Hand-over after the visit to the tracker customer

They build two-axis solar trackers and need a slewing drive: one unit that carries the panel table on its mast, turns it about the vertical and holds it there. They expect 1,500 a year and will pay up to $3,500 each, without the motor.

**Fits**
- Mast flange: flat, 36 holes for M20 bolts from below on a 466.7 mm circle. One hole may stay empty.
- Table foot: a round flange, 640 mm across and 40 mm thick, with 36 M20 bolts on 584.2 mm. Above it the table's arms sweep over everything.
- From mast flange to table foot: at most 125 mm.
- Cables need a 360 mm clear passage up the middle.
- Motor (theirs): SAE J744 A two-bolt flange, pilot 82.55 mm, M12 bolts 106.4 mm apart, ISO 14 spline 6 x 26 x 32. It gives 1,000 N m and 40 rpm, either way.
- The service truck's crane lifts 155 kg at that reach.

**Loads**
- Turning: 25 kN m about the vertical, with 20 kN m of tilting moment.
- Parked in a storm: 180 kN m of tilting moment with the wind on the table's face, or 90 kN m of twist with 60 kN m of tilting when it comes at an angle.
- Always: 60 kN down and up to 40 kN sideways.

**Use**
- It must hold with the motor unpowered. They don't want a brake to look after.
- Play at the table: at most 0.1 degree.
- One turn out and back a day for 20 years, with no end stops. Half a turn to the storm position within five minutes.
- Outdoors, -20 to +50 °C, rain and blown dust. A crew greases it twice a year.

## Design

The storm sizes this drive. One turn out and back a day for 20 years is only 14,600 turns of the table, so for the rings strength at rest matters more than fatigue. I work with some margin over the brief: 28.7 kN m turning, 105.8 kN m holding and 203 kN m of tilting.

**Holding without a brake**

A pinion on a toothed ring would be efficient, and for that reason the wind would turn it back. It needs the brake that the customer refuses. A worm with a shallow thread holds by friction, at the price of efficiency.

I take a wheel of 90 teeth on a mean radius of 313 mm and a worm of one start. The lead is 2π x 313/90 = 21.9 mm, which on the worm's 39 mm mean radius at its throat is a lead angle of 5.1 degrees. With 20 degree flanks it locks above a friction of 0.084, and greased steel gives 0.10 to 0.15. With 72 teeth on the same wheel it would need 0.105, so the lower end would slip. At a friction of 0.15 the efficiency is about 35%, and the motor must give 25,000/(90 x 0.35) = 790 N m, against its 1,000.

The thrust along the worm is 28.7/0.313 = 92 kN turning and 105.8/0.313 = 338 kN holding. A cylindrical worm would put it on one or two teeth. I make the worm an hourglass that wraps four teeth, and throat the teeth round it. Each thread flank falls away toward its ends, and the lead is 0.1% long, so that three or four teeth share the rated load. I estimate 34 kN on the worst tooth there. The thread is thinned by 0.35 mm for play.

**One row of balls in 110 mm**

Two rows of 25 mm balls would add some 35 mm and put the table foot near 145 mm, over the 125 allowed. One row with four-point contact takes thrust, side load and tilting together. I use 60 balls of 25 mm on a 525 mm circle. At 203 kN m the worst ball carries 4.37 x 203,000,000/(525 x 60 x 0.707) = 40 kN, which I estimate at 3,750 MPa against the usual limit of 4,200. The wheel's teeth are cut straight into the outer ring, which saves a separate gear rim and its bolts. Both rings are 42CrMo4, with tracks hardened and ground.

The balls go in through a 28 mm hole in the inner ring, closed by a pinned plug. It sits where the mast flange may lose a bolt, next to the worm. The track can't be hardened up to the hole's edge, so there it dips by 0.28 mm and balls pass unloaded. PA6 spacers keep the balls apart, and two NBR lips close the 3 mm gap between the rings.

**The worm's thrust**

One tapered bearing rated for this thrust would be about 140 mm across. Its housing would need some 160 mm of height round an axis that lies 77 mm up, and would reach below the mast flange and into the table's arms. Two 33112 bearings in tandem at each end are only 100 mm across, so the end blocks are 120 mm high. I take the pair's rating at rest as 340 kN, against an equivalent load of about 320.

The thrust leaves the worm by a shoulder and passes through bearings, cap and eight M12 screws: 338/8 = 42 kN a screw, or 500 MPa on 84 mm², against 970 at proof for class 12.9, which the order must name. Tightened to about 70 kN each, they keep the cap shut. The caps are C45 plate. A shim under the far cap, ground for each drive, gives 0.03 mm of preload, so the worm has no end float.

The worm is 42CrMo4, nitrided, with a 65 mm core at its throat. Direct stress at 338 kN is 338,000/3,318 = 102 MPa. With bending I estimate 420 to 535 MPa before the notch, against a yield of 650. The notch, and fatigue over the worm's 14,600 x 90 = 1.3 million turns, have still to be worked out.

**An open wheel**

A housing right round the wheel would keep dust off the teeth. A 10 mm wall and floor would add about 21 kg for the full circle, or 16 kg beyond the part that I need anyway. That brings 139 kg to 155, the crane's limit, with nothing left for a large seal. It also costs iron and machining. With the price in mind I leave the teeth open and grease them. But where they run into the housing, at either side of the worm, they can crush a finger of the crew with the grease. A short hood over each place wouldn't cure that: the gaps between the teeth are 15 mm wide and 11.5 mm deep, and would carry a fingertip against the hood's own edge. The teeth need a sheet guard all the way round, from one side of the worm's tube to the other. In 2 mm steel I estimate 4 kg. Still to be worked out are its supports under the wheel, a way out for rain, how the crew greases the teeth behind it, and its gap to the table foot. The drive can't be released without this guard, and the model that follows doesn't have it.

What remains is one piece of ductile iron GJS-600: a seat ring under the inner ring, a web and the worm's tube. At 1,500 a year a pattern and cores pay, where a weldment would need its joints made and straightened every time. Casting asks for draft, rounded corners and a core held at both ends. I keep one plain 100 mm bore for bearings and inboard seals, so the worm pushes out with everything on it.

Both rings start as rolled rings and are turned. The wheel wants a hob fed in radially, and the worm a machine that generates hourglass threads. Five-axis milling makes both but takes many hours, so volume needs those machines or a gear maker. Caps are milled, the shim is laser cut, spacers and lips are moulded. Balls, bearings, shaft seals, O-rings, screws, pin and grease nipples are bought.

**Putting it together**

The rings are nested, and balls and spacers fed in by turns. Then come plug, pin and lips. The worm goes into the housing with its seals and bearings, then the motor cap. The gap under the far cap is measured and the shim ground to it. An hourglass worm can't be threaded in endways past the wheel, so the slewing bearing is laid on its seat and slid sideways into mesh. Its four M10 screws have 0.5 mm of room each way to set the play. The seat closes the pin's hole. The mast's 35 bolts finally clamp everything.

**Check against the brief**

- Mast and table patterns: met, 35 and 36 M20 threads, 40 mm deep.
- Height to the table foot: met, 110 mm of 125. The housing stands 27 mm above that face, 13 mm under the arms and about 11 mm clear of the foot's rim.
- Passage: met, 406 mm at the grease nipple in the bore, 426 elsewhere, against 360.
- Mass: met as drawn, 139 kg against the crane's 155. That leaves 16 kg for the guard, whose 4 kg is a guess until it's drawn.
- Motor: met for pilot (82.6 mm bore), M12 bolts at 106.4 mm and spline 6 x 26 x 32. The socket begins 25 mm behind the motor's face, so the length of their shaft still needs checking.
- Turning 25 kN m: to be tested; sized for 28.7.
- Holding 90 kN m: to be tested. At 105.8 I estimate 1,600 MPa in the worst tooth root against 1,800, and small spots of the housing at the window's corners and gussets pass yield, so these need larger radii or more iron before release. Bearings and worm have little in hand too.
- Tilting, down and side loads: to be tested. Together they put (4.37 x 180/0.525 + 60 + 3.44 x 40)/(60 x 0.707) = 40 kN on the worst ball, as above. Under the highest loads at rest, balls at the plug may bear on soft track, so the dip must be worked out with the rings' give.
- Holding unpowered: to be tested on a mast. It locks at rest while friction stays above 0.084, but gusts may shake it into creeping. If they do, the lead must be shallower.
- Play: not shown round a full turn. As set at assembly it's 0.35/313 rad = 0.064 degree from the thread with the worm at its 352 mm distance, plus about 0.02 from the balls' play, against 0.1. The wheel's runout comes on top and needs a limit. Wear adds to it, and sliding the bearing on its screws takes it up.
- No stops: met, the teeth run all round. Half a turn: met, 68 seconds of 300 at 40 rpm. Over half the input becomes heat, so duty is intermittent.
- 20 years, weather and twice-yearly greasing: to be tested. The open teeth are the doubt, and their wear in dust must be estimated.
- Safe greasing by the crew: missed. Without a guard the teeth can crush a finger at either side of the worm. The arms, 13 mm over the housing, can trap a hand too, so the motor needs a lock-off.
- Price: not costed. The open housing, the single casting and the teeth in the bearing ring serve it; the special tooth and thread cutting works against it.

Three more points stay open. Two nipples lie sunk in the table face, so the foot needs access holes over them, which the customer has yet to agree. The end blocks have thick corners that need a riser and chills. Lightning would pass through the balls, so I must also ask for a strap round them, up the middle with the cables and slack enough for a full turn.

design.py (build123d, millimetres) builds the pieces and their assembly, and ends with product, the parts list, where each made piece names the folder of its shop programs. Its other words: bodies: what moves as one, the first standing still; joins: how the copies of a body hold; joints: a tree, each at 0 in the pose drawn; holds_by: the pair that keeps a setting, or hand, or load; couples: gears, screws, belts and cables; order: each copy with the way it comes from, and how far; show: about six seconds of the product at work; stands: false if it is held, hung or bolted down; mounted: what a wall, door or bench holds; planet: wheels on a carrier; part_of: the larger machine; carries: the load of its use; yearly: how many are made in a year; spec: the ratings, loads, sizes and flows of such a product.

FILE: design.py
"""Open-housing worm slewing drive, size 21: a four-point ball bearing whose outer ring is the wheel of a self-locking worm gear."""
from math import asin, cos, pi, radians, sin, sqrt, tan

from build123d import *


# Rings; heights are from the base
BORE, SEAT_TOP, INNER_TOP = 426, 39, 99
OUTER_BOTTOM, OUTER_TOP, OUTER_D, BEVEL_IN, BEVEL_HIGH = 44, 110, 652, 3, 8
BALL_CIRCLE, RING_GAP, EDGE = 525, 3, 1
BREAK = 0.4  # on the cut edges and the mouths of holes that a hand meets
INNER_D, OUTER_BORE = BALL_CIRCLE - RING_GAP, BALL_CIRCLE + RING_GAP

# Mounting faces: M20 to ISO 261, 36 places on each circle
PLACES, INNER_CIRCLE, OUTER_CIRCLE = 36, 466.7, 584.2
BOLT, BOLT_CORE = 20, 17.5
BOLT_THREAD, BOLT_DRILL, BOLT_CLEAR = 40, 48, 22
FRONT = -90  # the worm, the filler plug and the bolt that is left out lie at this angle
INNER_ANGLES = [FRONT + k * 360 / PLACES for k in range(1, PLACES)]
OUTER_ANGLES = [FRONT + k * 360 / PLACES for k in range(PLACES)]

# Four M10 screws hold the inner ring to the seat
RING_SCREW_ANGLES = [45, 135, 225, 315]
RING_SCREW, RING_SCREW_CLEAR, RING_SINK, RING_SINK_DEPTH = 10, 11, 17, 10.5
RING_SCREW_LENGTH, RING_SCREW_CORE, RING_SCREW_THREAD, RING_SCREW_DRILL = 70, 8.5, 24, 30

# Balls, tracks and spacers; the balls' grade is picked to give the play
BALL, BALLS, BALL_Z, BALL_PLAY, TRACK_R = 25, 60, 75, 0.02, 13
ARCH = (TRACK_R - BALL / 2 - BALL_PLAY) * cos(radians(45))  # each arc's centre lies this far past the ball's, both ways
SPACER_D, SPACER_LENGTH, SPACER_HOLE, SPACER_PLAY, SPACER_DRAFT = 22, 11, 5, 0.1, 0.2
SPACER_HUB, SPACER_RIM, SPACER_WEB, SPACER_R = 11, 17, 2.2, 0.7

# Filler plug and its pin
PLUG, PLUG_PLAY, PLUG_HOLE, PLUG_END = 28, 0.03, 8.1, BORE / 2 + 1
DIP, DIP_CIRCLE = 0.28, 550  # at the plug the track is soft, and dips along this larger circle, so that the balls pass unloaded
DIP_CENTRE = (0, (DIP_CIRCLE - BALL_CIRCLE) / 2 + DIP, 0)
PULLER, PULLER_CORE, PULLER_THREAD, PULLER_DRILL = 8, 6.8, 9, 13
PIN, PIN_FIT, PIN_LENGTH, PIN_HOLE, PIN_RADIUS, PIN_THREAD, PIN_THREAD_DEPTH = 8, 0.01, 55, 56, 238, 5, 8

# Raceway seals, drawn as they press: (out of the groove's wall, toward the face that the lip wipes). Two barbs a side hold the foot.
FOOT = [(-5.7, 0.6), (-4.5, 0.7), (-3.6, 2.5), (-3.3, 2.5), (-3, 0.9), (-2.3, 0.9), (-1.4, 2.5), (-1.1, 2.5), (-0.8, 1.4), (0, 1.5)]
LIP = [*[(u, -v) for u, v in FOOT], (1, -2.6), (2.5, -2.6), (10, 6.3), (9, 7.3), (2, 2.6), *FOOT[::-1]]
GROOVE_WIDTH, GROOVE_DEPTH, LIP_DROP = 4, 5, 6
LIP_RECESS_D, LIP_RECESS_TOP = 548, 50

# Worm gear, double enveloping: a right-handed hourglass worm of one start wraps four throated teeth, and they wrap it
TEETH, AXIS_Z, CENTRES, THROAT_R = 90, 77, 352, 40
MEAN_R, PRESSURE, ADDENDUM, CLEARANCE, ROOT_CORNER = 313, 20, 5, 1.5, 3
WRAP, FLARE = 50, 8  # a gap runs so far round the worm each way, and widens as it goes, to pass the thread's ends

# The thread's crest and floor are arcs about the wheel's axis. Its lead angle is 4.7 to 5.1 degrees, so friction holds the load.
CREST_R, FLOOR_R, TURNS = MEAN_R - ADDENDUM, MEAN_R + ADDENDUM + CLEARANCE, 7
BACKLASH = 0.35  # taken off the thread; set by sliding the slewing bearing on its screws
EASE, EASE_FROM, EASE_AT = 1.2, 6, 10  # each flank falls away by so much between these angles from the throat, so that the thread's ends run free
STRETCH = 1.001  # the lead is so much longer than the wheel's pitch, so that the teeth share the rated load evenly

# Worm shaft; places along it are from its middle
WORM_D, THREAD_END, WAIST_D, WAIST_AT = 92, 42, 74, 56
LAND_D, LAND_START, SHOULDER, LEAD_IN = 80, 122, 140, 2
JOURNAL_FIT, JOURNAL_END, NOSE_D, DRIVE_END = 0.02, 205, 55, 220
# Input socket: straight-sided spline ISO 14, 6 x 26 x 32, sliding fit
SPLINES, SOCKET, SPLINE_D, SPLINE_WIDTH, SPLINE_PLAY, MOUTH_D = 6, 26, 32, 6, 0.05, 33
SOCKET_DEPTH, SPLINE_LENGTH, RELIEF_D = 53, 47, 34

# At each end two tapered roller bearings 33112 (ISO 355), matched in tandem: 340 kN at rest, against 320 at the holding torque.
JOURNAL, CUP_D, CONE_WIDTH, CUP_WIDTH, CUP_SMALL, CUP_LARGE, ROW_STEP = 60, 100, 30, 23, 82.5, 94.5, 33
CUP_BACK = SHOULDER + ROW_STEP + CONE_WIDTH
# Shaft seals (DIN 3760) and O-rings. The inboard seals share the cups' plain bore, so the worm pushes out with all that is on it.
SEAL_WIDTH, SEAL_RAMP = 10, 20  # the lips point at the thread, so that spent grease lifts them
CAP_SEAL_D, CAP_SEAL_WIDTH, MOTOR_RECESS, FAR_RECESS = 85, 8, 12, 5
CORD, O_GROOVE_D, O_GROOVE_WIDTH, O_GROOVE_AT = 2.5, 96, 3.4, 4.5

# Housing
HALF_LENGTH, BLOCK_START, TUBE_END = 212, 152, 140
BLOCK_W, BLOCK_H, BLOCK_R, TUBE_FRONT, TUBE_R = 126, 120, 5, 61, 58
WEB_W, WEB_TOP, RECESS_R = 406, 36, 330
WEB_BOTTOM, WEB_KNEE, WEB_END, WEB_BLEND, DRAFT = 2, 360, 380, 30, 1.5
GUSSET_OUT, GUSSET_HIGH, FOOT_R, TUBE_DRAFT = 24, 60, 14, 1
ROOM_D, ROOM_END, SILL, WINDOW_R, DRAIN = 102, 128, 38, 30, 8
BOSS = [(54.5, ROOM_END), (59, 140), (59, 160)]  # (radius, place along the worm)

# Caps
MOTOR_CAP, FAR_CAP = 33, 22
SPIGOT, SPIGOT_PLAY = HALF_LENGTH - CUP_BACK, 0.05
SHIM = 2.2  # ground for each drive, from 1.8 to 3, to the measured gap less 0.03 of preload
CAP_CIRCLE, CAP_ANGLES = 121, (31, 51)
CAP_SCREW, CAP_CLEAR, CAP_SINK, CAP_SINK_DEPTH = 12, 13, 19, 12.5
CAP_SCREW_LENGTH, CAP_CORE, CAP_THREAD, CAP_DRILL = 40, 10.2, 32, 38
CAP_HOLES = [(sx * CAP_CIRCLE / 2 * cos(radians(a)), sy * CAP_CIRCLE / 2 * sin(radians(a)))
             for sx, sy in ((1, 1), (-1, 1), (-1, -1), (1, -1)) for a in CAP_ANGLES]
# Motor flange: SAE J744 A, two bolts
PILOT, MOTOR_BOLTS = 82.6, 106.4
MOTOR_THREAD, MOTOR_DRILL = 20, 26
MOTOR_HOLES = [(MOTOR_BOLTS / 2, 0), (-MOTOR_BOLTS / 2, 0)]

# Grease nipples: DIN 71412 A, M8 x 1, for NLGI 2 extreme-pressure grease
NIPPLE, NIPPLE_PITCH, NIPPLE_SHANK, NIPPLE_HEX, NIPPLE_HEX_H, NIPPLE_H = 8, 1, 5.5, 9, 3, 10
NIPPLE_X, BORE_NIPPLE_ANGLE, WELL_ANGLES, WELL_D, WELL_DEPTH = 190, 115, (95, 275), 17, 13
NIPPLE_CORE, NIPPLE_THREAD, NIPPLE_DRILL, SPOT_D, SPOT_DEPTH, WAY, WAY_SLOPE = 7, 7.5, 15, 14, 2, 4, 12
FEED_X, FEED_D, FEED_DEPTH = (SHOULDER + CONE_WIDTH + CUP_BACK - CUP_WIDTH) / 2, 6, 1.5
TUBE_NIPPLES = [(-NIPPLE_X, BLOCK_W / 2), (0, TUBE_FRONT), (NIPPLE_X, BLOCK_W / 2)]
WAY_LENGTH = (OUTER_CIRCLE - BALL_CIRCLE) / 2 / cos(radians(WAY_SLOPE))
WELL_DRILL = OUTER_TOP - BALL_Z + WAY_LENGTH * sin(radians(WAY_SLOPE)) + WAY / 2

UP = (Align.CENTER, Align.CENTER, Align.MIN)
WORM_AXIS, FLIP = Pos(0, -CENTRES, AXIS_Z), Rot(180, 0, 0)


def polar(circle, angle, z):
    return circle / 2 * cos(radians(angle)), circle / 2 * sin(radians(angle)), z


def radial(circle, angle, z, slope=0):
    """A place whose z looks toward the ring's axis, and up by slope."""
    return Rot(0, 0, angle) * Pos(circle / 2, 0, z) * Rot(0, slope - 90, 0)


def turned(points):
    """An outline of (radius, z), revolved about Z."""
    with BuildPart() as body:
        with BuildSketch(Plane.XZ):
            with BuildLine():
                Polyline(*points, close=True)
            make_face()
        revolve(axis=Axis.Z)
    return body.part


def drilled(*steps, point=True, sunk=False):
    """The room of a hole that runs down from z = 0 in steps of (diameter, depth) and ends in the drill's point; a sunk mouth has its edge broken."""
    outline, top = [(0, 0)], 0
    for d, depth in steps:
        outline += [(d / 2, -top), (d / 2, -depth)]
        top = depth
    if sunk:
        outline[1:2] = [(steps[0][0] / 2 + BREAK, 0), (steps[0][0] / 2, -BREAK)]
    return turned(outline + [(0, -top - point * d / 2 / tan(radians(59)))])


def track(circle=BALL_CIRCLE):
    """The room of the balls: four arcs that touch each ball at 45 degrees.."""
    apex = sqrt(TRACK_R**2 - ARCH**2) - ARCH
    corners = [(circle / 2 + apex * u, BALL_Z + apex * v) for u, v in ((1, 0), (0, -1), (-1, 0), (0, 1))]
    with BuildPart() as room:
        with BuildSketch(Plane.XZ):
            with BuildLine():
                for start, end in zip(corners, corners[1:] + corners[:1]):
                    RadiusArc(start, end, TRACK_R)
            make_face()
        revolve(axis=Axis.Z)
    return room.part


def dip():
    return Pos(DIP_CENTRE) * track(DIP_CIRCLE)


def seal_groove(wall, z):
    return turned([(wall + u * GROOVE_DEPTH, z + v * GROOVE_WIDTH / 2) for u, v in ((-1, -1), (1, -1), (1, 1), (-1, 1))])


def half_tooth(r):
    """Half the angle, in radians, that a tooth takes up at radius r on the worm's level, where its flanks are straight."""
    return pi / 2 / TEETH + asin(MEAN_R * sin(radians(PRESSURE)) / r) - radians(PRESSURE)


def half_gap(r):
    return pi / TEETH - half_tooth(r)


def groove_section(half_angle, mouth, floor, wider):
    """A groove on +X between two radii from the wheel's axis, so much wider on each side, with a rounded floor."""
    side = [(r * cos(half_angle(r)), r * sin(half_angle(r)) + wider) for r in (mouth, floor)]
    with BuildSketch() as section:
        Polygon(*side, *[(x, -y) for x, y in side[::-1]], align=None)
        fillet(section.vertices().sort_by_distance((floor, 0, 0))[:2], ROOT_CORNER)
    return section.face()


def tooth_gap():
    """One gap, on +X about z = 0: the path of the thread round the worm's axis, while the wheel moves on one pitch a turn."""
    worm_axis = Axis((CENTRES, 0, 0), (0, 1, 0))
    with BuildPart() as gap:
        loft([groove_section(half_gap, FLOOR_R, CREST_R - CLEARANCE, FLARE * (1 - cos(radians(a)))).rotate(worm_axis, a).rotate(Axis.Z, a / TEETH)
              for a in range(-WRAP, WRAP + 1, 20)])
    return gap.part


def outer_outline():
    r, tip = OUTER_BORE / 2, OUTER_D / 2
    return [(r, OUTER_TOP - EDGE), (r + EDGE, OUTER_TOP), (tip - BEVEL_IN, OUTER_TOP), (tip, OUTER_TOP - BEVEL_HIGH),
            (tip, OUTER_BOTTOM + BEVEL_HIGH), (tip - BEVEL_IN, OUTER_BOTTOM), (LIP_RECESS_D / 2 + BREAK, OUTER_BOTTOM),
            (LIP_RECESS_D / 2, OUTER_BOTTOM + BREAK), (LIP_RECESS_D / 2, LIP_RECESS_TOP), (r, LIP_RECESS_TOP)]


def make_outer_ring():
    with BuildPart() as ring:
        add(turned(outer_outline()))
        with Locations((0, 0, AXIS_Z)):
            Torus(MEAN_R + ADDENDUM + THROAT_R, THROAT_R, mode=Mode.SUBTRACT)
        add([track(), seal_groove(OUTER_BORE / 2, INNER_TOP + LIP_DROP)], mode=Mode.SUBTRACT)
        with Locations([polar(OUTER_CIRCLE, a, OUTER_TOP) for a in OUTER_ANGLES]):
            add(drilled((BOLT, BOLT_THREAD), (BOLT_CORE, BOLT_DRILL), sunk=True), mode=Mode.SUBTRACT)
        # two sunk nipples, each with a way to the track
        with Locations([polar(OUTER_CIRCLE, a, OUTER_TOP) for a in WELL_ANGLES]):
            add(drilled((WELL_D, WELL_DEPTH), (NIPPLE, WELL_DEPTH + NIPPLE_THREAD), (NIPPLE_CORE, WELL_DRILL), sunk=True), mode=Mode.SUBTRACT)
        with Locations([radial(BALL_CIRCLE, a, BALL_Z, WAY_SLOPE) for a in WELL_ANGLES]):
            add(drilled((WAY, WAY_LENGTH)), mode=Mode.SUBTRACT)
        # the teeth's edges are broken by hand before hardening, and are drawn as cut
        with Locations((0, 0, AXIS_Z)), PolarLocations(0, TEETH, start_angle=FRONT):
            add(tooth_gap(), mode=Mode.SUBTRACT)
    return ring.part


def inner_outline():
    r, rim = BORE / 2, INNER_D / 2
    return [(r, INNER_TOP - EDGE), (r + EDGE, INNER_TOP), (rim - EDGE, INNER_TOP), (rim, INNER_TOP - EDGE),
            (rim, SEAT_TOP), (r + EDGE, SEAT_TOP), (r, SEAT_TOP + EDGE)]


def make_inner_ring():
    height, width = INNER_TOP - SEAT_TOP, (INNER_D - BORE) / 2
    with BuildPart() as ring:
        add(turned(inner_outline()))
        add([track(), seal_groove(INNER_D / 2, LIP_RECESS_TOP - LIP_DROP)], mode=Mode.SUBTRACT)
        # the mounting bolts come from below
        with Locations([polar(INNER_CIRCLE, a, INNER_TOP) for a in INNER_ANGLES]):
            add(drilled((BOLT_CORE, height), sunk=True), mode=Mode.SUBTRACT)
        with Locations([Pos(polar(INNER_CIRCLE, a, SEAT_TOP)) * FLIP for a in INNER_ANGLES]):
            add(drilled((BOLT, BOLT_THREAD), point=False, sunk=True), mode=Mode.SUBTRACT)
        with Locations([polar(INNER_CIRCLE, a, INNER_TOP) for a in RING_SCREW_ANGLES]):
            add(drilled((RING_SINK, RING_SINK_DEPTH), (RING_SCREW_CLEAR, height), sunk=True), mode=Mode.SUBTRACT)
        with Locations(radial(BORE - 2 * EDGE, BORE_NIPPLE_ANGLE, BALL_Z)):
            add(drilled((NIPPLE, EDGE + NIPPLE_THREAD), (NIPPLE_CORE, width)), mode=Mode.SUBTRACT)
        # filler hole and the hole of its pin
        with Locations(radial(BORE - 2 * EDGE, FRONT, BALL_Z)):
            add(drilled((PLUG, width + EDGE)), mode=Mode.SUBTRACT)
        with Locations(Pos(0, -PIN_RADIUS, SEAT_TOP) * FLIP):
            add(drilled((PIN, PIN_HOLE), point=False), mode=Mode.SUBTRACT)
        add(dip(), mode=Mode.SUBTRACT)
    return ring.part


def make_plug():
    """Along Z from its inner end."""
    length, r = INNER_D / 2 - PLUG_END, (PLUG - PLUG_PLAY) / 2
    with BuildPart() as plug:
        add(turned([(0, 0), (r - EDGE, 0), (r, EDGE), (r, length + EDGE), (0, length + EDGE)]))
        with Locations(PLUG_PLACE.inverse()):
            Cylinder(INNER_D / 2, INNER_TOP, align=UP, mode=Mode.INTERSECT)
            add(dip(), mode=Mode.SUBTRACT)
        with Locations(Location((0, 0, PIN_RADIUS - PLUG_END), (90, 0, 0))):
            Hole(PLUG_HOLE / 2)
        with Locations(FLIP):
            add(drilled((PULLER, PULLER_THREAD), (PULLER_CORE, PULLER_DRILL)), mode=Mode.SUBTRACT)
    return plug.part


def make_spacer():
    """Cupped on both sides, along Z."""
    r, end, web, lean = SPACER_D / 2, SPACER_LENGTH / 2, SPACER_WEB / 2, SPACER_DRAFT
    half = [(SPACER_HOLE / 2, end), (SPACER_HUB / 2 - lean, end), (SPACER_HUB / 2, web), (SPACER_RIM / 2, web), (SPACER_RIM / 2 + lean, end), (r - lean, end)]
    with BuildPart() as spacer:
        add(turned([*half, (r, 0), *[(u, -z) for u, z in half[::-1]]]))
        fillet(spacer.edges().filter_by(GeomType.CIRCLE).filter_by(lambda edge: abs(abs(edge.arc_center.Z) - web) < 0.01), SPACER_R)
        with Locations([(0, 0, side * BALL_CIRCLE / 2 * sin(pi / BALLS)) for side in (1, -1)]):
            Sphere(BALL / 2 + SPACER_PLAY, mode=Mode.SUBTRACT)
    return spacer.part


def upper_lip(points=LIP):
    return [(OUTER_BORE / 2 - u, LIP_DROP - v) for u, v in points]


def lower_lip(points=LIP):
    return [(INNER_D / 2 + u, v - LIP_DROP) for u, v in points]


def make_upper_seal():
    return turned(upper_lip())


def make_lower_seal():
    return turned(lower_lip())


def worm_outline(stock=0):
    """(radius, z) from the socket's end to the far end; stock is left on the journals and the seals' lands."""
    def seat(d, start, end, lead_in):
        return [(d / 2 - lead_in, end), (d / 2 + stock, end - 2 * (lead_in + stock)), (d / 2 + stock, start)]
    half = [*seat(JOURNAL + JOURNAL_FIT, SHOULDER, JOURNAL_END, EDGE), *seat(LAND_D, LAND_START, SHOULDER, LEAD_IN),
            (LAND_D / 2 - EDGE, LAND_START - LEAD_IN), (WAIST_D / 2, WAIST_AT), (WORM_D / 2, THREAD_END)]
    return [*seat(NOSE_D, JOURNAL_END, DRIVE_END, LEAD_IN), *half, *[(r, -z) for r, z in half[::-1]]]


def spline_outline():
    """The corners of the socket's slots."""
    inner, outer, half = SOCKET / 2 - EDGE, (SPLINE_D + SPLINE_PLAY) / 2, (SPLINE_WIDTH + SPLINE_PLAY) / 2
    slot = (inner, -half), (outer, -half), (outer, half), (inner, half)
    return [tuple(Vector(corner).rotate(Axis.Z, k * 360 / SPLINES))[:2] for k in range(SPLINES) for corner in slot]


def make_worm():
    """Along Z, the socket at +Z. The groove is the path of a tooth that moves on one pitch a turn.."""
    def tooth(turn):
        ease = EASE * (max(0, abs(turn) / TEETH - EASE_FROM) / (EASE_AT - EASE_FROM))**2
        section = groove_section(half_tooth, CREST_R - EDGE, FLOOR_R, BACKLASH / 2 + ease)
        return Rot(0, 0, turn - 90) * Location((CENTRES, 0, 0), (90, 0, 180 - STRETCH * turn / TEETH)) * section
    with BuildPart() as worm:
        add(turned([(0, DRIVE_END), *worm_outline(), (0, -JOURNAL_END)]))
        Torus(CENTRES, CREST_R, mode=Mode.SUBTRACT)
        for start in range(-180 * TURNS, 180 * TURNS, 360):
            loft([tooth(turn) for turn in range(start, start + 361, 15)], mode=Mode.SUBTRACT)
        with Locations((0, 0, DRIVE_END)):
            CounterSinkHole((SOCKET + SPLINE_PLAY) / 2, MOUTH_D / 2, SOCKET_DEPTH, counter_sink_angle=60)
        with Locations((0, 0, DRIVE_END - SOCKET_DEPTH)):
            Cylinder(RELIEF_D / 2, SOCKET_DEPTH - SPLINE_LENGTH, align=UP, mode=Mode.SUBTRACT)
        with BuildSketch(Plane.XY.offset(DRIVE_END)):
            Polygon(*spline_outline(), align=None)
        extrude(amount=-SPLINE_LENGTH, mode=Mode.SUBTRACT)
    return worm.part


def tube_section(x, front, radius):
    """The worm tube across its axis, drafted both ways from the axis' level."""
    back, half, lean = BLOCK_W / 2, BLOCK_H / 2, BLOCK_H / 2 * tan(radians(TUBE_DRAFT))
    with BuildSketch() as section:
        Polygon((-front, 0), (lean - front, -half), (back - lean, -half), (back, 0), (back - lean, half), (lean - front, half), align=None)
        fillet(section.vertices().filter_by(lambda v: v.X < 0 and abs(v.Y) > 1), radius)
        fillet(section.vertices().filter_by(lambda v: v.X > back / 2 and abs(v.Y) > 1), BLOCK_R)
    return Plane.YZ.shift_origin((0, -CENTRES, AXIS_Z)).offset(x) * section.face()


def housing_body(stock=0):
    """The outside of the casting: seat ring, web and worm tube, with stock on the faces that are machined."""
    block, tube = (BLOCK_W / 2, BLOCK_R), (TUBE_FRONT, TUBE_R)
    rows = [(HALF_LENGTH + stock, *block), (BLOCK_START, *block), (TUBE_END, *tube)]
    lean, bottom = tan(radians(DRAFT)), AXIS_Z - BLOCK_H / 2
    with BuildPart() as web:
        with BuildSketch(Plane.XY.offset(WEB_TOP)) as plan:
            Rectangle(WEB_W, WEB_END, align=(Align.CENTER, Align.MAX))
            Circle(INNER_D / 2 - 2 * EDGE)
            fillet(plan.vertices().filter_by(lambda v: abs(abs(v.X) - WEB_W / 2) < EDGE and v.Y > -WEB_END), WEB_BLEND)
        extrude(amount=WEB_BOTTOM - WEB_TOP, taper=DRAFT)
        with BuildSketch(Plane.YZ):  # its underside rises to the tube
            Polygon((-WEB_END, bottom), (-WEB_END, WEB_BOTTOM), (-WEB_KNEE, WEB_BOTTOM), align=None)
        extrude(amount=WEB_W, both=True, mode=Mode.SUBTRACT)
        Hole(INNER_CIRCLE / 2)
    with BuildPart() as body:
        loft([tube_section(-x, *row) for x, *row in rows] + [tube_section(*row) for row in rows[::-1]], ruled=True)
        with BuildSketch(Plane.YZ.shift_origin((0, BLOCK_W / 2 - CENTRES, WEB_TOP))):  # gussets behind the blocks
            Polygon((-EDGE, 0), (GUSSET_OUT, 0), (-EDGE, GUSSET_HIGH), align=None)
        extrude(amount=WEB_W / 2 - 2 * EDGE, both=True)
        with BuildSketch(Plane.XZ) as recess:  # room for the wheel
            Polygon((0, WEB_TOP), (RECESS_R - EDGE, WEB_TOP), (RECESS_R - EDGE + BLOCK_H * lean, WEB_TOP + BLOCK_H), (0, WEB_TOP + BLOCK_H), align=None)
            fillet(recess.vertices().sort_by(Axis.X)[-2], FOOT_R)
        revolve(axis=Axis.Z, mode=Mode.SUBTRACT)
        add(web.part)
        with Locations(WORM_AXIS * Rot(0, 90, 0), WORM_AXIS * Rot(0, -90, 0)):  # the seals' walls reach into the wheel's throat
            add(turned([(0, ROOM_END), *BOSS, (0, BOSS[-1][1])]))
        inside, rim, top = BORE / 2 - stock, INNER_D / 2, SEAT_TOP + stock
        add(turned([(inside - stock / 3, top), (rim + stock * lean, top), (rim - top * lean, -stock), (inside, -stock)]))
    return body.part


def worm_room():
    """The cored room of the worm, open toward the wheel.."""
    with BuildPart() as room:
        with Locations(WORM_AXIS * Rot(0, 90, 0)):
            Cylinder(ROOM_D / 2, 2 * ROOM_END)
        with BuildSketch(Plane.XZ.offset(CENTRES)), Locations((0, AXIS_Z)):
            RectangleRounded(2 * ROOM_END, 2 * (AXIS_Z - SILL), WINDOW_R)
        extrude(amount=-BLOCK_W / 2)
    return room.part


def make_housing():
    with BuildPart() as slot:
        with BuildSketch(Plane.XZ):
            SlotCenterPoint((0, (NIPPLE_X + FEED_X) / 2), (0, NIPPLE_X), FEED_D)
            split(bisect_by=Plane.YZ)
        revolve(axis=Axis.Z)
    with BuildPart() as housing:
        add(housing_body())
        add(worm_room(), mode=Mode.SUBTRACT)
        for end in (MOTOR_END, OTHER_END):
            with Locations(end):
                CounterSinkHole(CUP_D / 2, (CUP_D + 1.5 * EDGE) / 2, HALF_LENGTH - ROOM_END, counter_sink_angle=2 * SEAL_RAMP)  # with a lead-in for seal and O-ring
                with Locations(CAP_HOLES):
                    add(drilled((CAP_SCREW, CAP_THREAD), (CAP_CORE, CAP_DRILL)), mode=Mode.SUBTRACT)
        for x, front in TUBE_NIPPLES:
            with Locations(WORM_AXIS * Location((x, -front, 0), (90, 0, 0))):
                add(drilled((SPOT_D, SPOT_DEPTH), (NIPPLE, SPOT_DEPTH + NIPPLE_THREAD), (NIPPLE_CORE, NIPPLE_DRILL)), mode=Mode.SUBTRACT)
        # a slot in each bore leads the grease in between the two bearings, and a hole lets rain out of the worm's room
        with Locations([WORM_AXIS * Location((0, (FEED_D - CUP_D) / 2 - FEED_DEPTH, 0), (0, turn, 0)) for turn in (90, -90)]):
            add(slot.part, mode=Mode.SUBTRACT)
        with Locations((0, -CENTRES, WEB_BOTTOM)):
            Cylinder(DRAIN / 2, AXIS_Z, align=UP, mode=Mode.SUBTRACT)
        with Locations([polar(INNER_CIRCLE, a, SEAT_TOP) for a in INNER_ANGLES]):
            Hole(BOLT_CLEAR / 2, SEAT_TOP)
        # the edges of base, seat and end faces are broken
        seat = housing.faces().filter_by(Plane.XY).sort_by_distance(polar(INNER_CIRCLE, FRONT, SEAT_TOP))[0]
        ends = [housing.faces().sort_by(Axis.X)[k].outer_wire().edges() for k in (0, -1)]
        chamfer([*housing.edges().group_by(Axis.Z)[0], *seat.edges().sort_by(SortBy.LENGTH)[-2:], *ends[0], *ends[1]], BREAK)
        with Locations([polar(INNER_CIRCLE, a, SEAT_TOP) for a in RING_SCREW_ANGLES]):
            add(drilled((RING_SCREW, RING_SCREW_THREAD), (RING_SCREW_CORE, RING_SCREW_DRILL)), mode=Mode.SUBTRACT)
    return housing.part


def spigot_outline(length):
    """(radius, z) from the spigot's end to the flange, which is z = 0.."""
    r = (CUP_D - SPIGOT_PLAY) / 2
    return [(r - EDGE / 2, -length), (r, 1.5 * EDGE - length), (r, 0)]


def recess_outline(depth):
    """(radius, depth) from the spigot's end, with a lead-in for the seal.."""
    r = CAP_SEAL_D / 2
    return [(r + EDGE / 2, 0), (r, EDGE / 2 / tan(radians(SEAL_RAMP))), (r, depth)]


def cap(thickness, spigot, recess):
    """A flange on z = 0 with eight sunk screws, and a spigot with an O-ring groove that presses the bearing cup."""
    with BuildPart() as body:
        with BuildSketch():
            RectangleRounded(BLOCK_W, BLOCK_H, BLOCK_R)
        extrude(amount=thickness)
        chamfer(body.edges().group_by(Axis.Z)[0], BREAK)
        add(turned([(0, -spigot), *spigot_outline(spigot), (0, 0)]))
        with BuildSketch(Plane.XY.offset(O_GROOVE_AT - spigot)):
            Circle(CUP_D / 2 + EDGE)
            Circle(O_GROOVE_D / 2, mode=Mode.SUBTRACT)
        extrude(amount=O_GROOVE_WIDTH / 2, both=True, mode=Mode.SUBTRACT)
        with Locations((0, 0, -spigot)):
            add(turned([(0, 0), *recess_outline(recess), (0, recess)]), mode=Mode.SUBTRACT)
        with Locations([(x, y, thickness) for x, y in CAP_HOLES]):
            CounterBoreHole(CAP_CLEAR / 2, CAP_SINK / 2, CAP_SINK_DEPTH)
        chamfer(body.edges().group_by(Axis.Z)[-1], BREAK)
    return body.part


def make_motor_cap():
    with BuildPart() as body:
        add(cap(MOTOR_CAP, SPIGOT, MOTOR_RECESS))
        with Locations((0, 0, MOTOR_CAP)):
            CounterSinkHole(PILOT / 2, PILOT / 2 + EDGE, counter_sink_angle=90)
        with Locations([(x, y, MOTOR_CAP) for x, y in MOTOR_HOLES]):
            add(drilled((CAP_SCREW, MOTOR_THREAD), (CAP_CORE, MOTOR_DRILL), sunk=True), mode=Mode.SUBTRACT)
    return body.part


def make_far_cap():
    return cap(FAR_CAP, SPIGOT + SHIM, FAR_RECESS)


def make_shim():
    """Under the far cap."""
    with BuildPart() as shim:
        with BuildSketch():
            RectangleRounded(BLOCK_W, BLOCK_H, BLOCK_R)
            Circle((CUP_D + EDGE) / 2, mode=Mode.SUBTRACT)
            with Locations(CAP_HOLES):
                Circle(CAP_CLEAR / 2, mode=Mode.SUBTRACT)
        extrude(amount=SHIM)
    return shim.part


# Bought parts
def make_cone():
    """The inner rings of a matched set, with their rollers; z = 0 bears on the shoulder."""
    rib, neck, nose = CUP_SMALL / 2, JOURNAL / 2 + 5, CONE_WIDTH - 3
    small = (CUP_SMALL + (CUP_LARGE - CUP_SMALL) * (CONE_WIDTH - nose) / CUP_WIDTH) / 2
    row = [(neck, 0), (rib, 0), (rib, 4), (CUP_LARGE / 2, CONE_WIDTH - CUP_WIDTH), (small, nose), (neck, nose)]
    return turned([(JOURNAL / 2, 0), *row[1:], *[(r, z + ROW_STEP) for r, z in row], (neck, ROW_STEP + CONE_WIDTH), (JOURNAL / 2, ROW_STEP + CONE_WIDTH)])


def make_cup():
    """The set's outer rings; the ring between them has a groove and holes for grease."""
    front, feed = CONE_WIDTH - CUP_WIDTH, FEED_X - SHOULDER
    row = [(CUP_LARGE / 2, front), (CUP_SMALL / 2, CONE_WIDTH)]
    with BuildPart() as cup:
        add(turned([(CUP_D / 2, front), *row, *[(r, z + ROW_STEP) for r, z in row], (CUP_D / 2, ROW_STEP + CONE_WIDTH),
                    (CUP_D / 2, feed + WAY), (CUP_D / 2 - FEED_DEPTH, feed), (CUP_D / 2, feed - WAY)]))
        with Locations(Location((0, 0, feed), (0, 90, 0))):
            Hole(WAY / 2)
    return cup.part


def make_shaft_seal(shaft, seat, width):
    """Its back on z = 0; the lip and the rubber case are drawn as they press."""
    lip, case = shaft / 2 - 0.3, seat / 2 + 0.15
    return turned([(lip + 2, 0), (case, 0), (case, width), (case - 2, width), (case - 2, 2), (lip + 3.5, 2),
                   (lip + 3, width - 1), (lip + 1, width - 1), (lip, width - 2.5)])


def make_nipple():
    with BuildPart() as nipple:
        with BuildSketch():
            RegularPolygon(NIPPLE_HEX / 2, 6, major_radius=False)
        extrude(amount=NIPPLE_HEX_H)
        add(turned([(0, -NIPPLE_SHANK), (NIPPLE / 2, -NIPPLE_SHANK), (NIPPLE / 2, NIPPLE_HEX_H), (2.4, 4.5), (2.4, 6), (3.25, 7.2),
                    (3.25, 8), (2.2, NIPPLE_H), (0, NIPPLE_H)]))
        Hole(1)
    return nipple.part


def make_socket_screw(d, length, head, key):
    with BuildPart() as screw:
        add(turned([(0, -length), (d / 2 - 0.6, -length), (d / 2, 0.6 - length), (d / 2, 0), (head / 2, 0), (head / 2, 0.9 * d), (head / 2 - 0.1 * d, d), (0, d)]))
        with BuildSketch(Plane.XY.offset(d)):
            RegularPolygon(key / 2, 6, major_radius=False)
        extrude(amount=-0.55 * d, mode=Mode.SUBTRACT)
    return screw.part


def make_pin():
    """Its lower end is tapped, to pull it by."""
    r = (PIN + PIN_FIT) / 2
    with BuildPart() as pin:
        add(turned([(0, 0), (r - EDGE / 2, 0), (r, EDGE), (r, PIN_LENGTH - EDGE), (r - EDGE / 2, PIN_LENGTH), (0, PIN_LENGTH)]))
        add(FLIP * drilled((PIN_THREAD, PIN_THREAD_DEPTH)), mode=Mode.SUBTRACT)
    return pin.part


# Places. At the ends of the tube z looks outward and y up.
MOTOR_END, OTHER_END = (Plane((side * HALF_LENGTH, -CENTRES, AXIS_Z), (0, side, 0), (side, 0, 0)).location for side in (1, -1))
ENDS, CAP_SEATS = (MOTOR_END, OTHER_END), ((MOTOR_END, MOTOR_CAP), (OTHER_END * Pos(0, 0, SHIM), FAR_CAP))
PLUG_PLACE = Location((0, -PLUG_END, BALL_Z), (90, 0, 0))
BALL_ANGLES = [FRONT + k * 360 / BALLS for k in range(BALLS)]
SPACER_ANGLES = [a + 180 / BALLS for a in BALL_ANGLES]

if __name__ == "__main__":
    ball, spacer, nipple, cone, cup = Sphere(BALL / 2), make_spacer(), make_nipple(), make_cone(), make_cup()
    shaft_seal, o_ring = make_shaft_seal(LAND_D, CUP_D, SEAL_WIDTH), Torus((CUP_D - CORD) / 2 + 0.25, CORD / 2)
    cap_screw, ring_screw = make_socket_screw(CAP_SCREW, CAP_SCREW_LENGTH, 18, 10), make_socket_screw(RING_SCREW, RING_SCREW_LENGTH, 16, 8)
    assembly = Compound(children=[
        Pos() * make_housing(),  # Housing-1
        Pos() * make_inner_ring(),  # Inner ring-1
        Pos() * make_outer_ring(),  # Outer ring-1
        *[Pos(polar(BALL_CIRCLE, a, BALL_Z)) * ball for a in BALL_ANGLES],  # Ball
        *[radial(BALL_CIRCLE * cos(pi / BALLS), a, BALL_Z) * Rot(90, 0, 0) * spacer for a in SPACER_ANGLES],  # Spacer
        PLUG_PLACE * make_plug(),  # Filler plug-1
        Pos(0, -PIN_RADIUS, SEAT_TOP + (PIN_HOLE - PIN_LENGTH) / 2) * make_pin(),  # Plug pin-1
        Pos(0, 0, INNER_TOP) * make_upper_seal(),  # Upper seal-1
        Pos(0, 0, LIP_RECESS_TOP) * make_lower_seal(),  # Lower seal-1
        *[Pos(polar(INNER_CIRCLE, a, INNER_TOP - RING_SINK_DEPTH)) * ring_screw for a in RING_SCREW_ANGLES],  # Ring screw
        WORM_AXIS * Rot(0, 90, 0) * make_worm(),  # Worm-1
        *[end * Pos(0, 0, ROOM_END + SEAL_WIDTH - HALF_LENGTH) * FLIP * shaft_seal for end in ENDS],  # Shaft seal
        *[end * Pos(0, 0, SHOULDER - HALF_LENGTH) * cone for end in ENDS],  # Bearing cone
        *[end * Pos(0, 0, SHOULDER - HALF_LENGTH) * cup for end in ENDS],  # Bearing cup
        MOTOR_END * make_motor_cap(),  # Motor cap-1
        MOTOR_END * Pos(0, 0, MOTOR_RECESS - SPIGOT) * FLIP * make_shaft_seal(NOSE_D, CAP_SEAL_D, CAP_SEAL_WIDTH),  # Input seal-1
        OTHER_END * make_shim(),  # Shim-1
        OTHER_END * Pos(0, 0, SHIM) * make_far_cap(),  # Far cap-1
        *[end * Pos(0, 0, O_GROOVE_AT - SPIGOT) * o_ring for end in ENDS],  # Cap O-ring
        *[seat * Pos(x, y, top - CAP_SINK_DEPTH) * cap_screw for seat, top in CAP_SEATS for x, y in CAP_HOLES],  # Cap screw
        *[WORM_AXIS * Location((x, SPOT_DEPTH - front, 0), (90, 0, 0)) * nipple for x, front in TUBE_NIPPLES],  # Grease nipple
        radial(sqrt(BORE**2 - NIPPLE_HEX**2), BORE_NIPPLE_ANGLE, BALL_Z) * nipple,  # Grease nipple-4
        *[Pos(polar(OUTER_CIRCLE, a, OUTER_TOP - WELL_DEPTH)) * nipple for a in WELL_ANGLES],  # Grease nipple
    ])


def copies(name, first, last):
    return [f"{name}-{k}" for k in range(first, last + 1)]


def put(names, way, travel):
    return {"put": names, "from": list(way), "travel": travel}


def fed(name, angle):
    """Through the filler hole, then along the track to its place; the last ball goes in between two spacers that are pushed apart."""
    step = {"put": [name], "path": [[0, 80, 0], [0, 0, 60]]}
    if angle == FRONT:
        return {**step, "aside": {"Spacer-1": [5.2, 0.3, 0], f"Spacer-{BALLS}": [-5.2, 0.3, 0]}}
    return {**step, "turn": {"at": [0, 0, 0], "axis": [0, 0, 1], "angle": (FRONT - angle + 180) % 360 - 180}}


X, Z = Vector(1, 0, 0), Vector(0, 0, 1)
ROLLING = [*zip(copies("Ball", 1, BALLS), BALL_ANGLES), *zip(copies("Spacer", 1, BALLS), SPACER_ANGLES)]
ROLLER = f"Ball-{BALLS // 2 + 1}"
CONTACT = BALL * cos(radians(45))  # the balls roll on this diameter
ORBIT = (BALL_CIRCLE + CONTACT) / (2 * BALL_CIRCLE)
SPIN = ORBIT * (BALL_CIRCLE - CONTACT) / CONTACT
TAPERED = "tapered roller bearing set 33112 DT, two matched in tandem, 60 x 100 x 63"

product = {
    "name": "Worm slewing drive, open housing, size 21",
    "yearly": 1500,
    "pieces": {
        # the 42CrMo4 comes quenched and tempered
        "Housing": {"folder": "housing", "material": "ductile iron GJS-600", "finish": "#2a66b8 paint"},
        "Inner ring": {"folder": "inner_ring", "material": "alloy steel 42CrMo4", "finish": "black paint"},
        "Outer ring": {"folder": "outer_ring", "material": "alloy steel 42CrMo4", "finish": "black paint"},
        "Filler plug": {"folder": "filler_plug", "material": "alloy steel 42CrMo4", "finish": "blackened steel"},
        "Spacer": {"folder": "spacer", "material": "PA6", "finish": "white plastic"},
        "Upper seal": {"folder": "upper_seal", "material": "rubber NBR", "finish": "black rubber"},
        "Lower seal": {"folder": "lower_seal", "material": "rubber NBR", "finish": "black rubber"},
        "Worm": {"folder": "worm", "material": "alloy steel 42CrMo4", "finish": "steel"},
        "Motor cap": {"folder": "motor_cap", "material": "steel C45", "finish": "black paint"},
        "Far cap": {"folder": "far_cap", "material": "steel C45", "finish": "black paint"},
        "Shim": {"folder": "shim", "material": "steel DC01", "finish": "blackened steel"},
        "Ball": {"bought": f"BALL {BALL}"},
        "Plug pin": {"bought": f"pull dowel ISO 8735 {PIN} m6 x {PIN_LENGTH}", "material": "steel", "finish": "steel", "grams": 20},
        "Ring screw": {"bought": f"ISO4762 M{RING_SCREW}x{RING_SCREW_LENGTH}", "finish": "blackened steel"},
        "Cap screw": {"bought": f"ISO4762 M{CAP_SCREW}x{CAP_SCREW_LENGTH}", "finish": "blackened steel"},
        "Bearing cone": {"bought": TAPERED, "material": "bearing steel 100Cr6", "finish": "steel", "grams": 1220},
        "Bearing cup": {"bought": TAPERED, "material": "bearing steel 100Cr6", "finish": "steel", "grams": 700},
        "Shaft seal": {"bought": "radial shaft seal DIN 3760 A 80 x 100 x 10", "material": "rubber NBR", "finish": "black rubber", "grams": 45},
        "Input seal": {"bought": "radial shaft seal DIN 3760 A 55 x 85 x 8", "material": "rubber NBR", "finish": "black rubber", "grams": 35},
        "Cap O-ring": {"bought": f"ORING 95x{CORD}", "material": "rubber NBR"},
        "Grease nipple": {"bought": "grease nipple DIN 71412 A M8 x 1", "material": "steel", "finish": "zinc steel", "grams": 4,
                          "threads": [{"male": True, "d": NIPPLE, "pitch": NIPPLE_PITCH, "from": [0, 0, 0], "to": [0, 0, -NIPPLE_SHANK]}]},
    },
    "bodies": {
        "frame": ["Housing-1", "Inner ring-1"],
        "wheel": ["Outer ring-1", "Upper seal-1", *copies("Grease nipple", 5, 6)],
        "worm": ["Worm-1", *copies("Bearing cone", 1, 2)],
        "balls": [name for name, _ in ROLLING if name != ROLLER],
        "ball": [ROLLER],
    },
    "joins": [
        # the pin is a tap fit in the ring, m6 in H7, and has play in the plug; what keeps it in is the seat under it
        ["Plug pin-1", "Inner ring-1", "press"],
        ["Upper seal-1", "Outer ring-1", "press"], ["Lower seal-1", "Inner ring-1", "press"],
        *[[name, "Worm-1", "press"] for name in copies("Bearing cone", 1, 2)],
        *[[name, "Housing-1", "press"] for name in copies("Shaft seal", 1, 2)],
        ["Input seal-1", "Motor cap-1", "press"],
    ],
    "joints": [
        {"name": "input", "type": "hinge", "on": "frame", "moves": "worm", "at": [0, -CENTRES, AXIS_Z], "axis": [1, 0, 0]},
        {"name": "slew", "type": "hinge", "on": "frame", "moves": "wheel", "at": [0, 0, BALL_Z], "axis": [0, 0, 1], "holds_by": ["Worm-1", "Outer ring-1"]},
        {"name": "orbit", "type": "hinge", "on": "frame", "moves": "balls", "at": [0, 0, BALL_Z], "axis": [0, 0, 1]},
        {"name": "ball spin", "type": "hinge", "on": "balls", "moves": "ball", "at": polar(BALL_CIRCLE, FRONT + 180, BALL_Z), "axis": [0, 0, 1]},
    ],
    "couples": [
        {"follows": "slew", "drive": "input", "ratio": -1 / TEETH, "between": ["Outer ring-1", "Worm-1"]},
        {"follows": "orbit", "drive": "slew", "ratio": ORBIT, "between": [ROLLER, "Inner ring-1"], "friction": True, "planet": True},
        {"follows": "ball spin", "drive": "slew", "ratio": SPIN, "between": [ROLLER, "Outer ring-1"], "friction": True, "planet": True},
    ],
    "order": [
        {"put": ["Housing-1"]},
        put(["Worm-1"], X, 2 * DRIVE_END + 10),
        put(["Shaft seal-1"], X, 90), put(["Shaft seal-2"], -X, 90),
        put(["Bearing cone-1", "Bearing cup-1"], X, 90), put(["Bearing cone-2", "Bearing cup-2"], -X, 90),
        {"group": "motor cap", "steps": [{"put": ["Motor cap-1"]}, put(["Input seal-1"], -X, 20), put(["Cap O-ring-1"], -X, 30)]},
        put(["@motor cap"], X, 40), put(copies("Cap screw", 1, 8), X, 70),
        {"group": "far cap", "steps": [{"put": ["Far cap-1"]}, put(["Shim-1"], X, 30), put(["Cap O-ring-2"], X, 30)]},
        put(["@far cap"], -X, 40), put(copies("Cap screw", 9, 16), -X, 70),
        {"group": "slewing bearing", "steps": [
            {"put": ["Inner ring-1"]}, put(["Outer ring-1"], Z, 70),
            *[fed(name, angle) for name, angle in sorted(ROLLING, key=lambda row: -abs((row[1] - FRONT + 180) % 360 - 180))],
            put(["Filler plug-1"], (0, 1, 0), 60), put(["Plug pin-1"], -Z, 60),
            put(["Upper seal-1"], Z, 20), put(["Lower seal-1"], -Z, 20),
            put(["Grease nipple-4"], polar(-2, BORE_NIPPLE_ANGLE, 0), 20), put(copies("Grease nipple", 5, 6), Z, 25)]},
        {"put": ["@slewing bearing"], "path": [[0, 25, 0], [0, 0, 110]]},
        put(copies("Ring screw", 1, 4), Z, 90),
        put(copies("Grease nipple", 1, 3), (0, -1, 0), 20),
    ],
    "show": [{"move": {"input": 720}, "seconds": 1.5}, {"move": {"input": 180 * TEETH}, "seconds": 5, "steady": True}],
    "stands": False,
    "mounted": ["Housing-1"],  # the tracker's 35 bolts pass through the seat and clamp it to the inner ring
    "part_of": "solar tracker",
    "carries": [{"on": ["Outer ring-1"], "newtons": 385000}],
    "spec": {
        "size": [OUTER_D, None, AXIS_Z + BLOCK_H / 2],
        "grams": 139000,
        "work": [{"drive": "input", "by": "motor", "out": "slew", "newtons": 28.7e6, "rated": 1000e3}],
        "loads": [{"joint": "slew", "newton_metres": 28700}, {"joint": "input", "newton_metres": 1000},
                  {"joint": "slew", "newton_metres": 105800},  # holding torque, at rest
                  # the loads at rest; the tilting moment, 203 kN m, loads a ball about as much as the first
                  {"on": "Outer ring-1", "newtons": 1598000, "way": [0, 0, -1]}, {"on": "Outer ring-1", "newtons": 640000, "way": [1, 0, 0]}],
        "mates": [["Outer ring-1", f"PCD {OUTER_CIRCLE}"], ["Outer ring-1", "M20"], ["Housing-1", f"PCD {INNER_CIRCLE}"], ["Inner ring-1", "M20"],
                  ["Motor cap-1", f"holes {MOTOR_BOLTS}"], ["Motor cap-1", "M12"],
                  ["Motor cap-1", "SAE A mount"], ["Worm-1", f"splined hub ISO 14 {SPLINES} x {SOCKET} x {SPLINE_D}"]],
    },
}
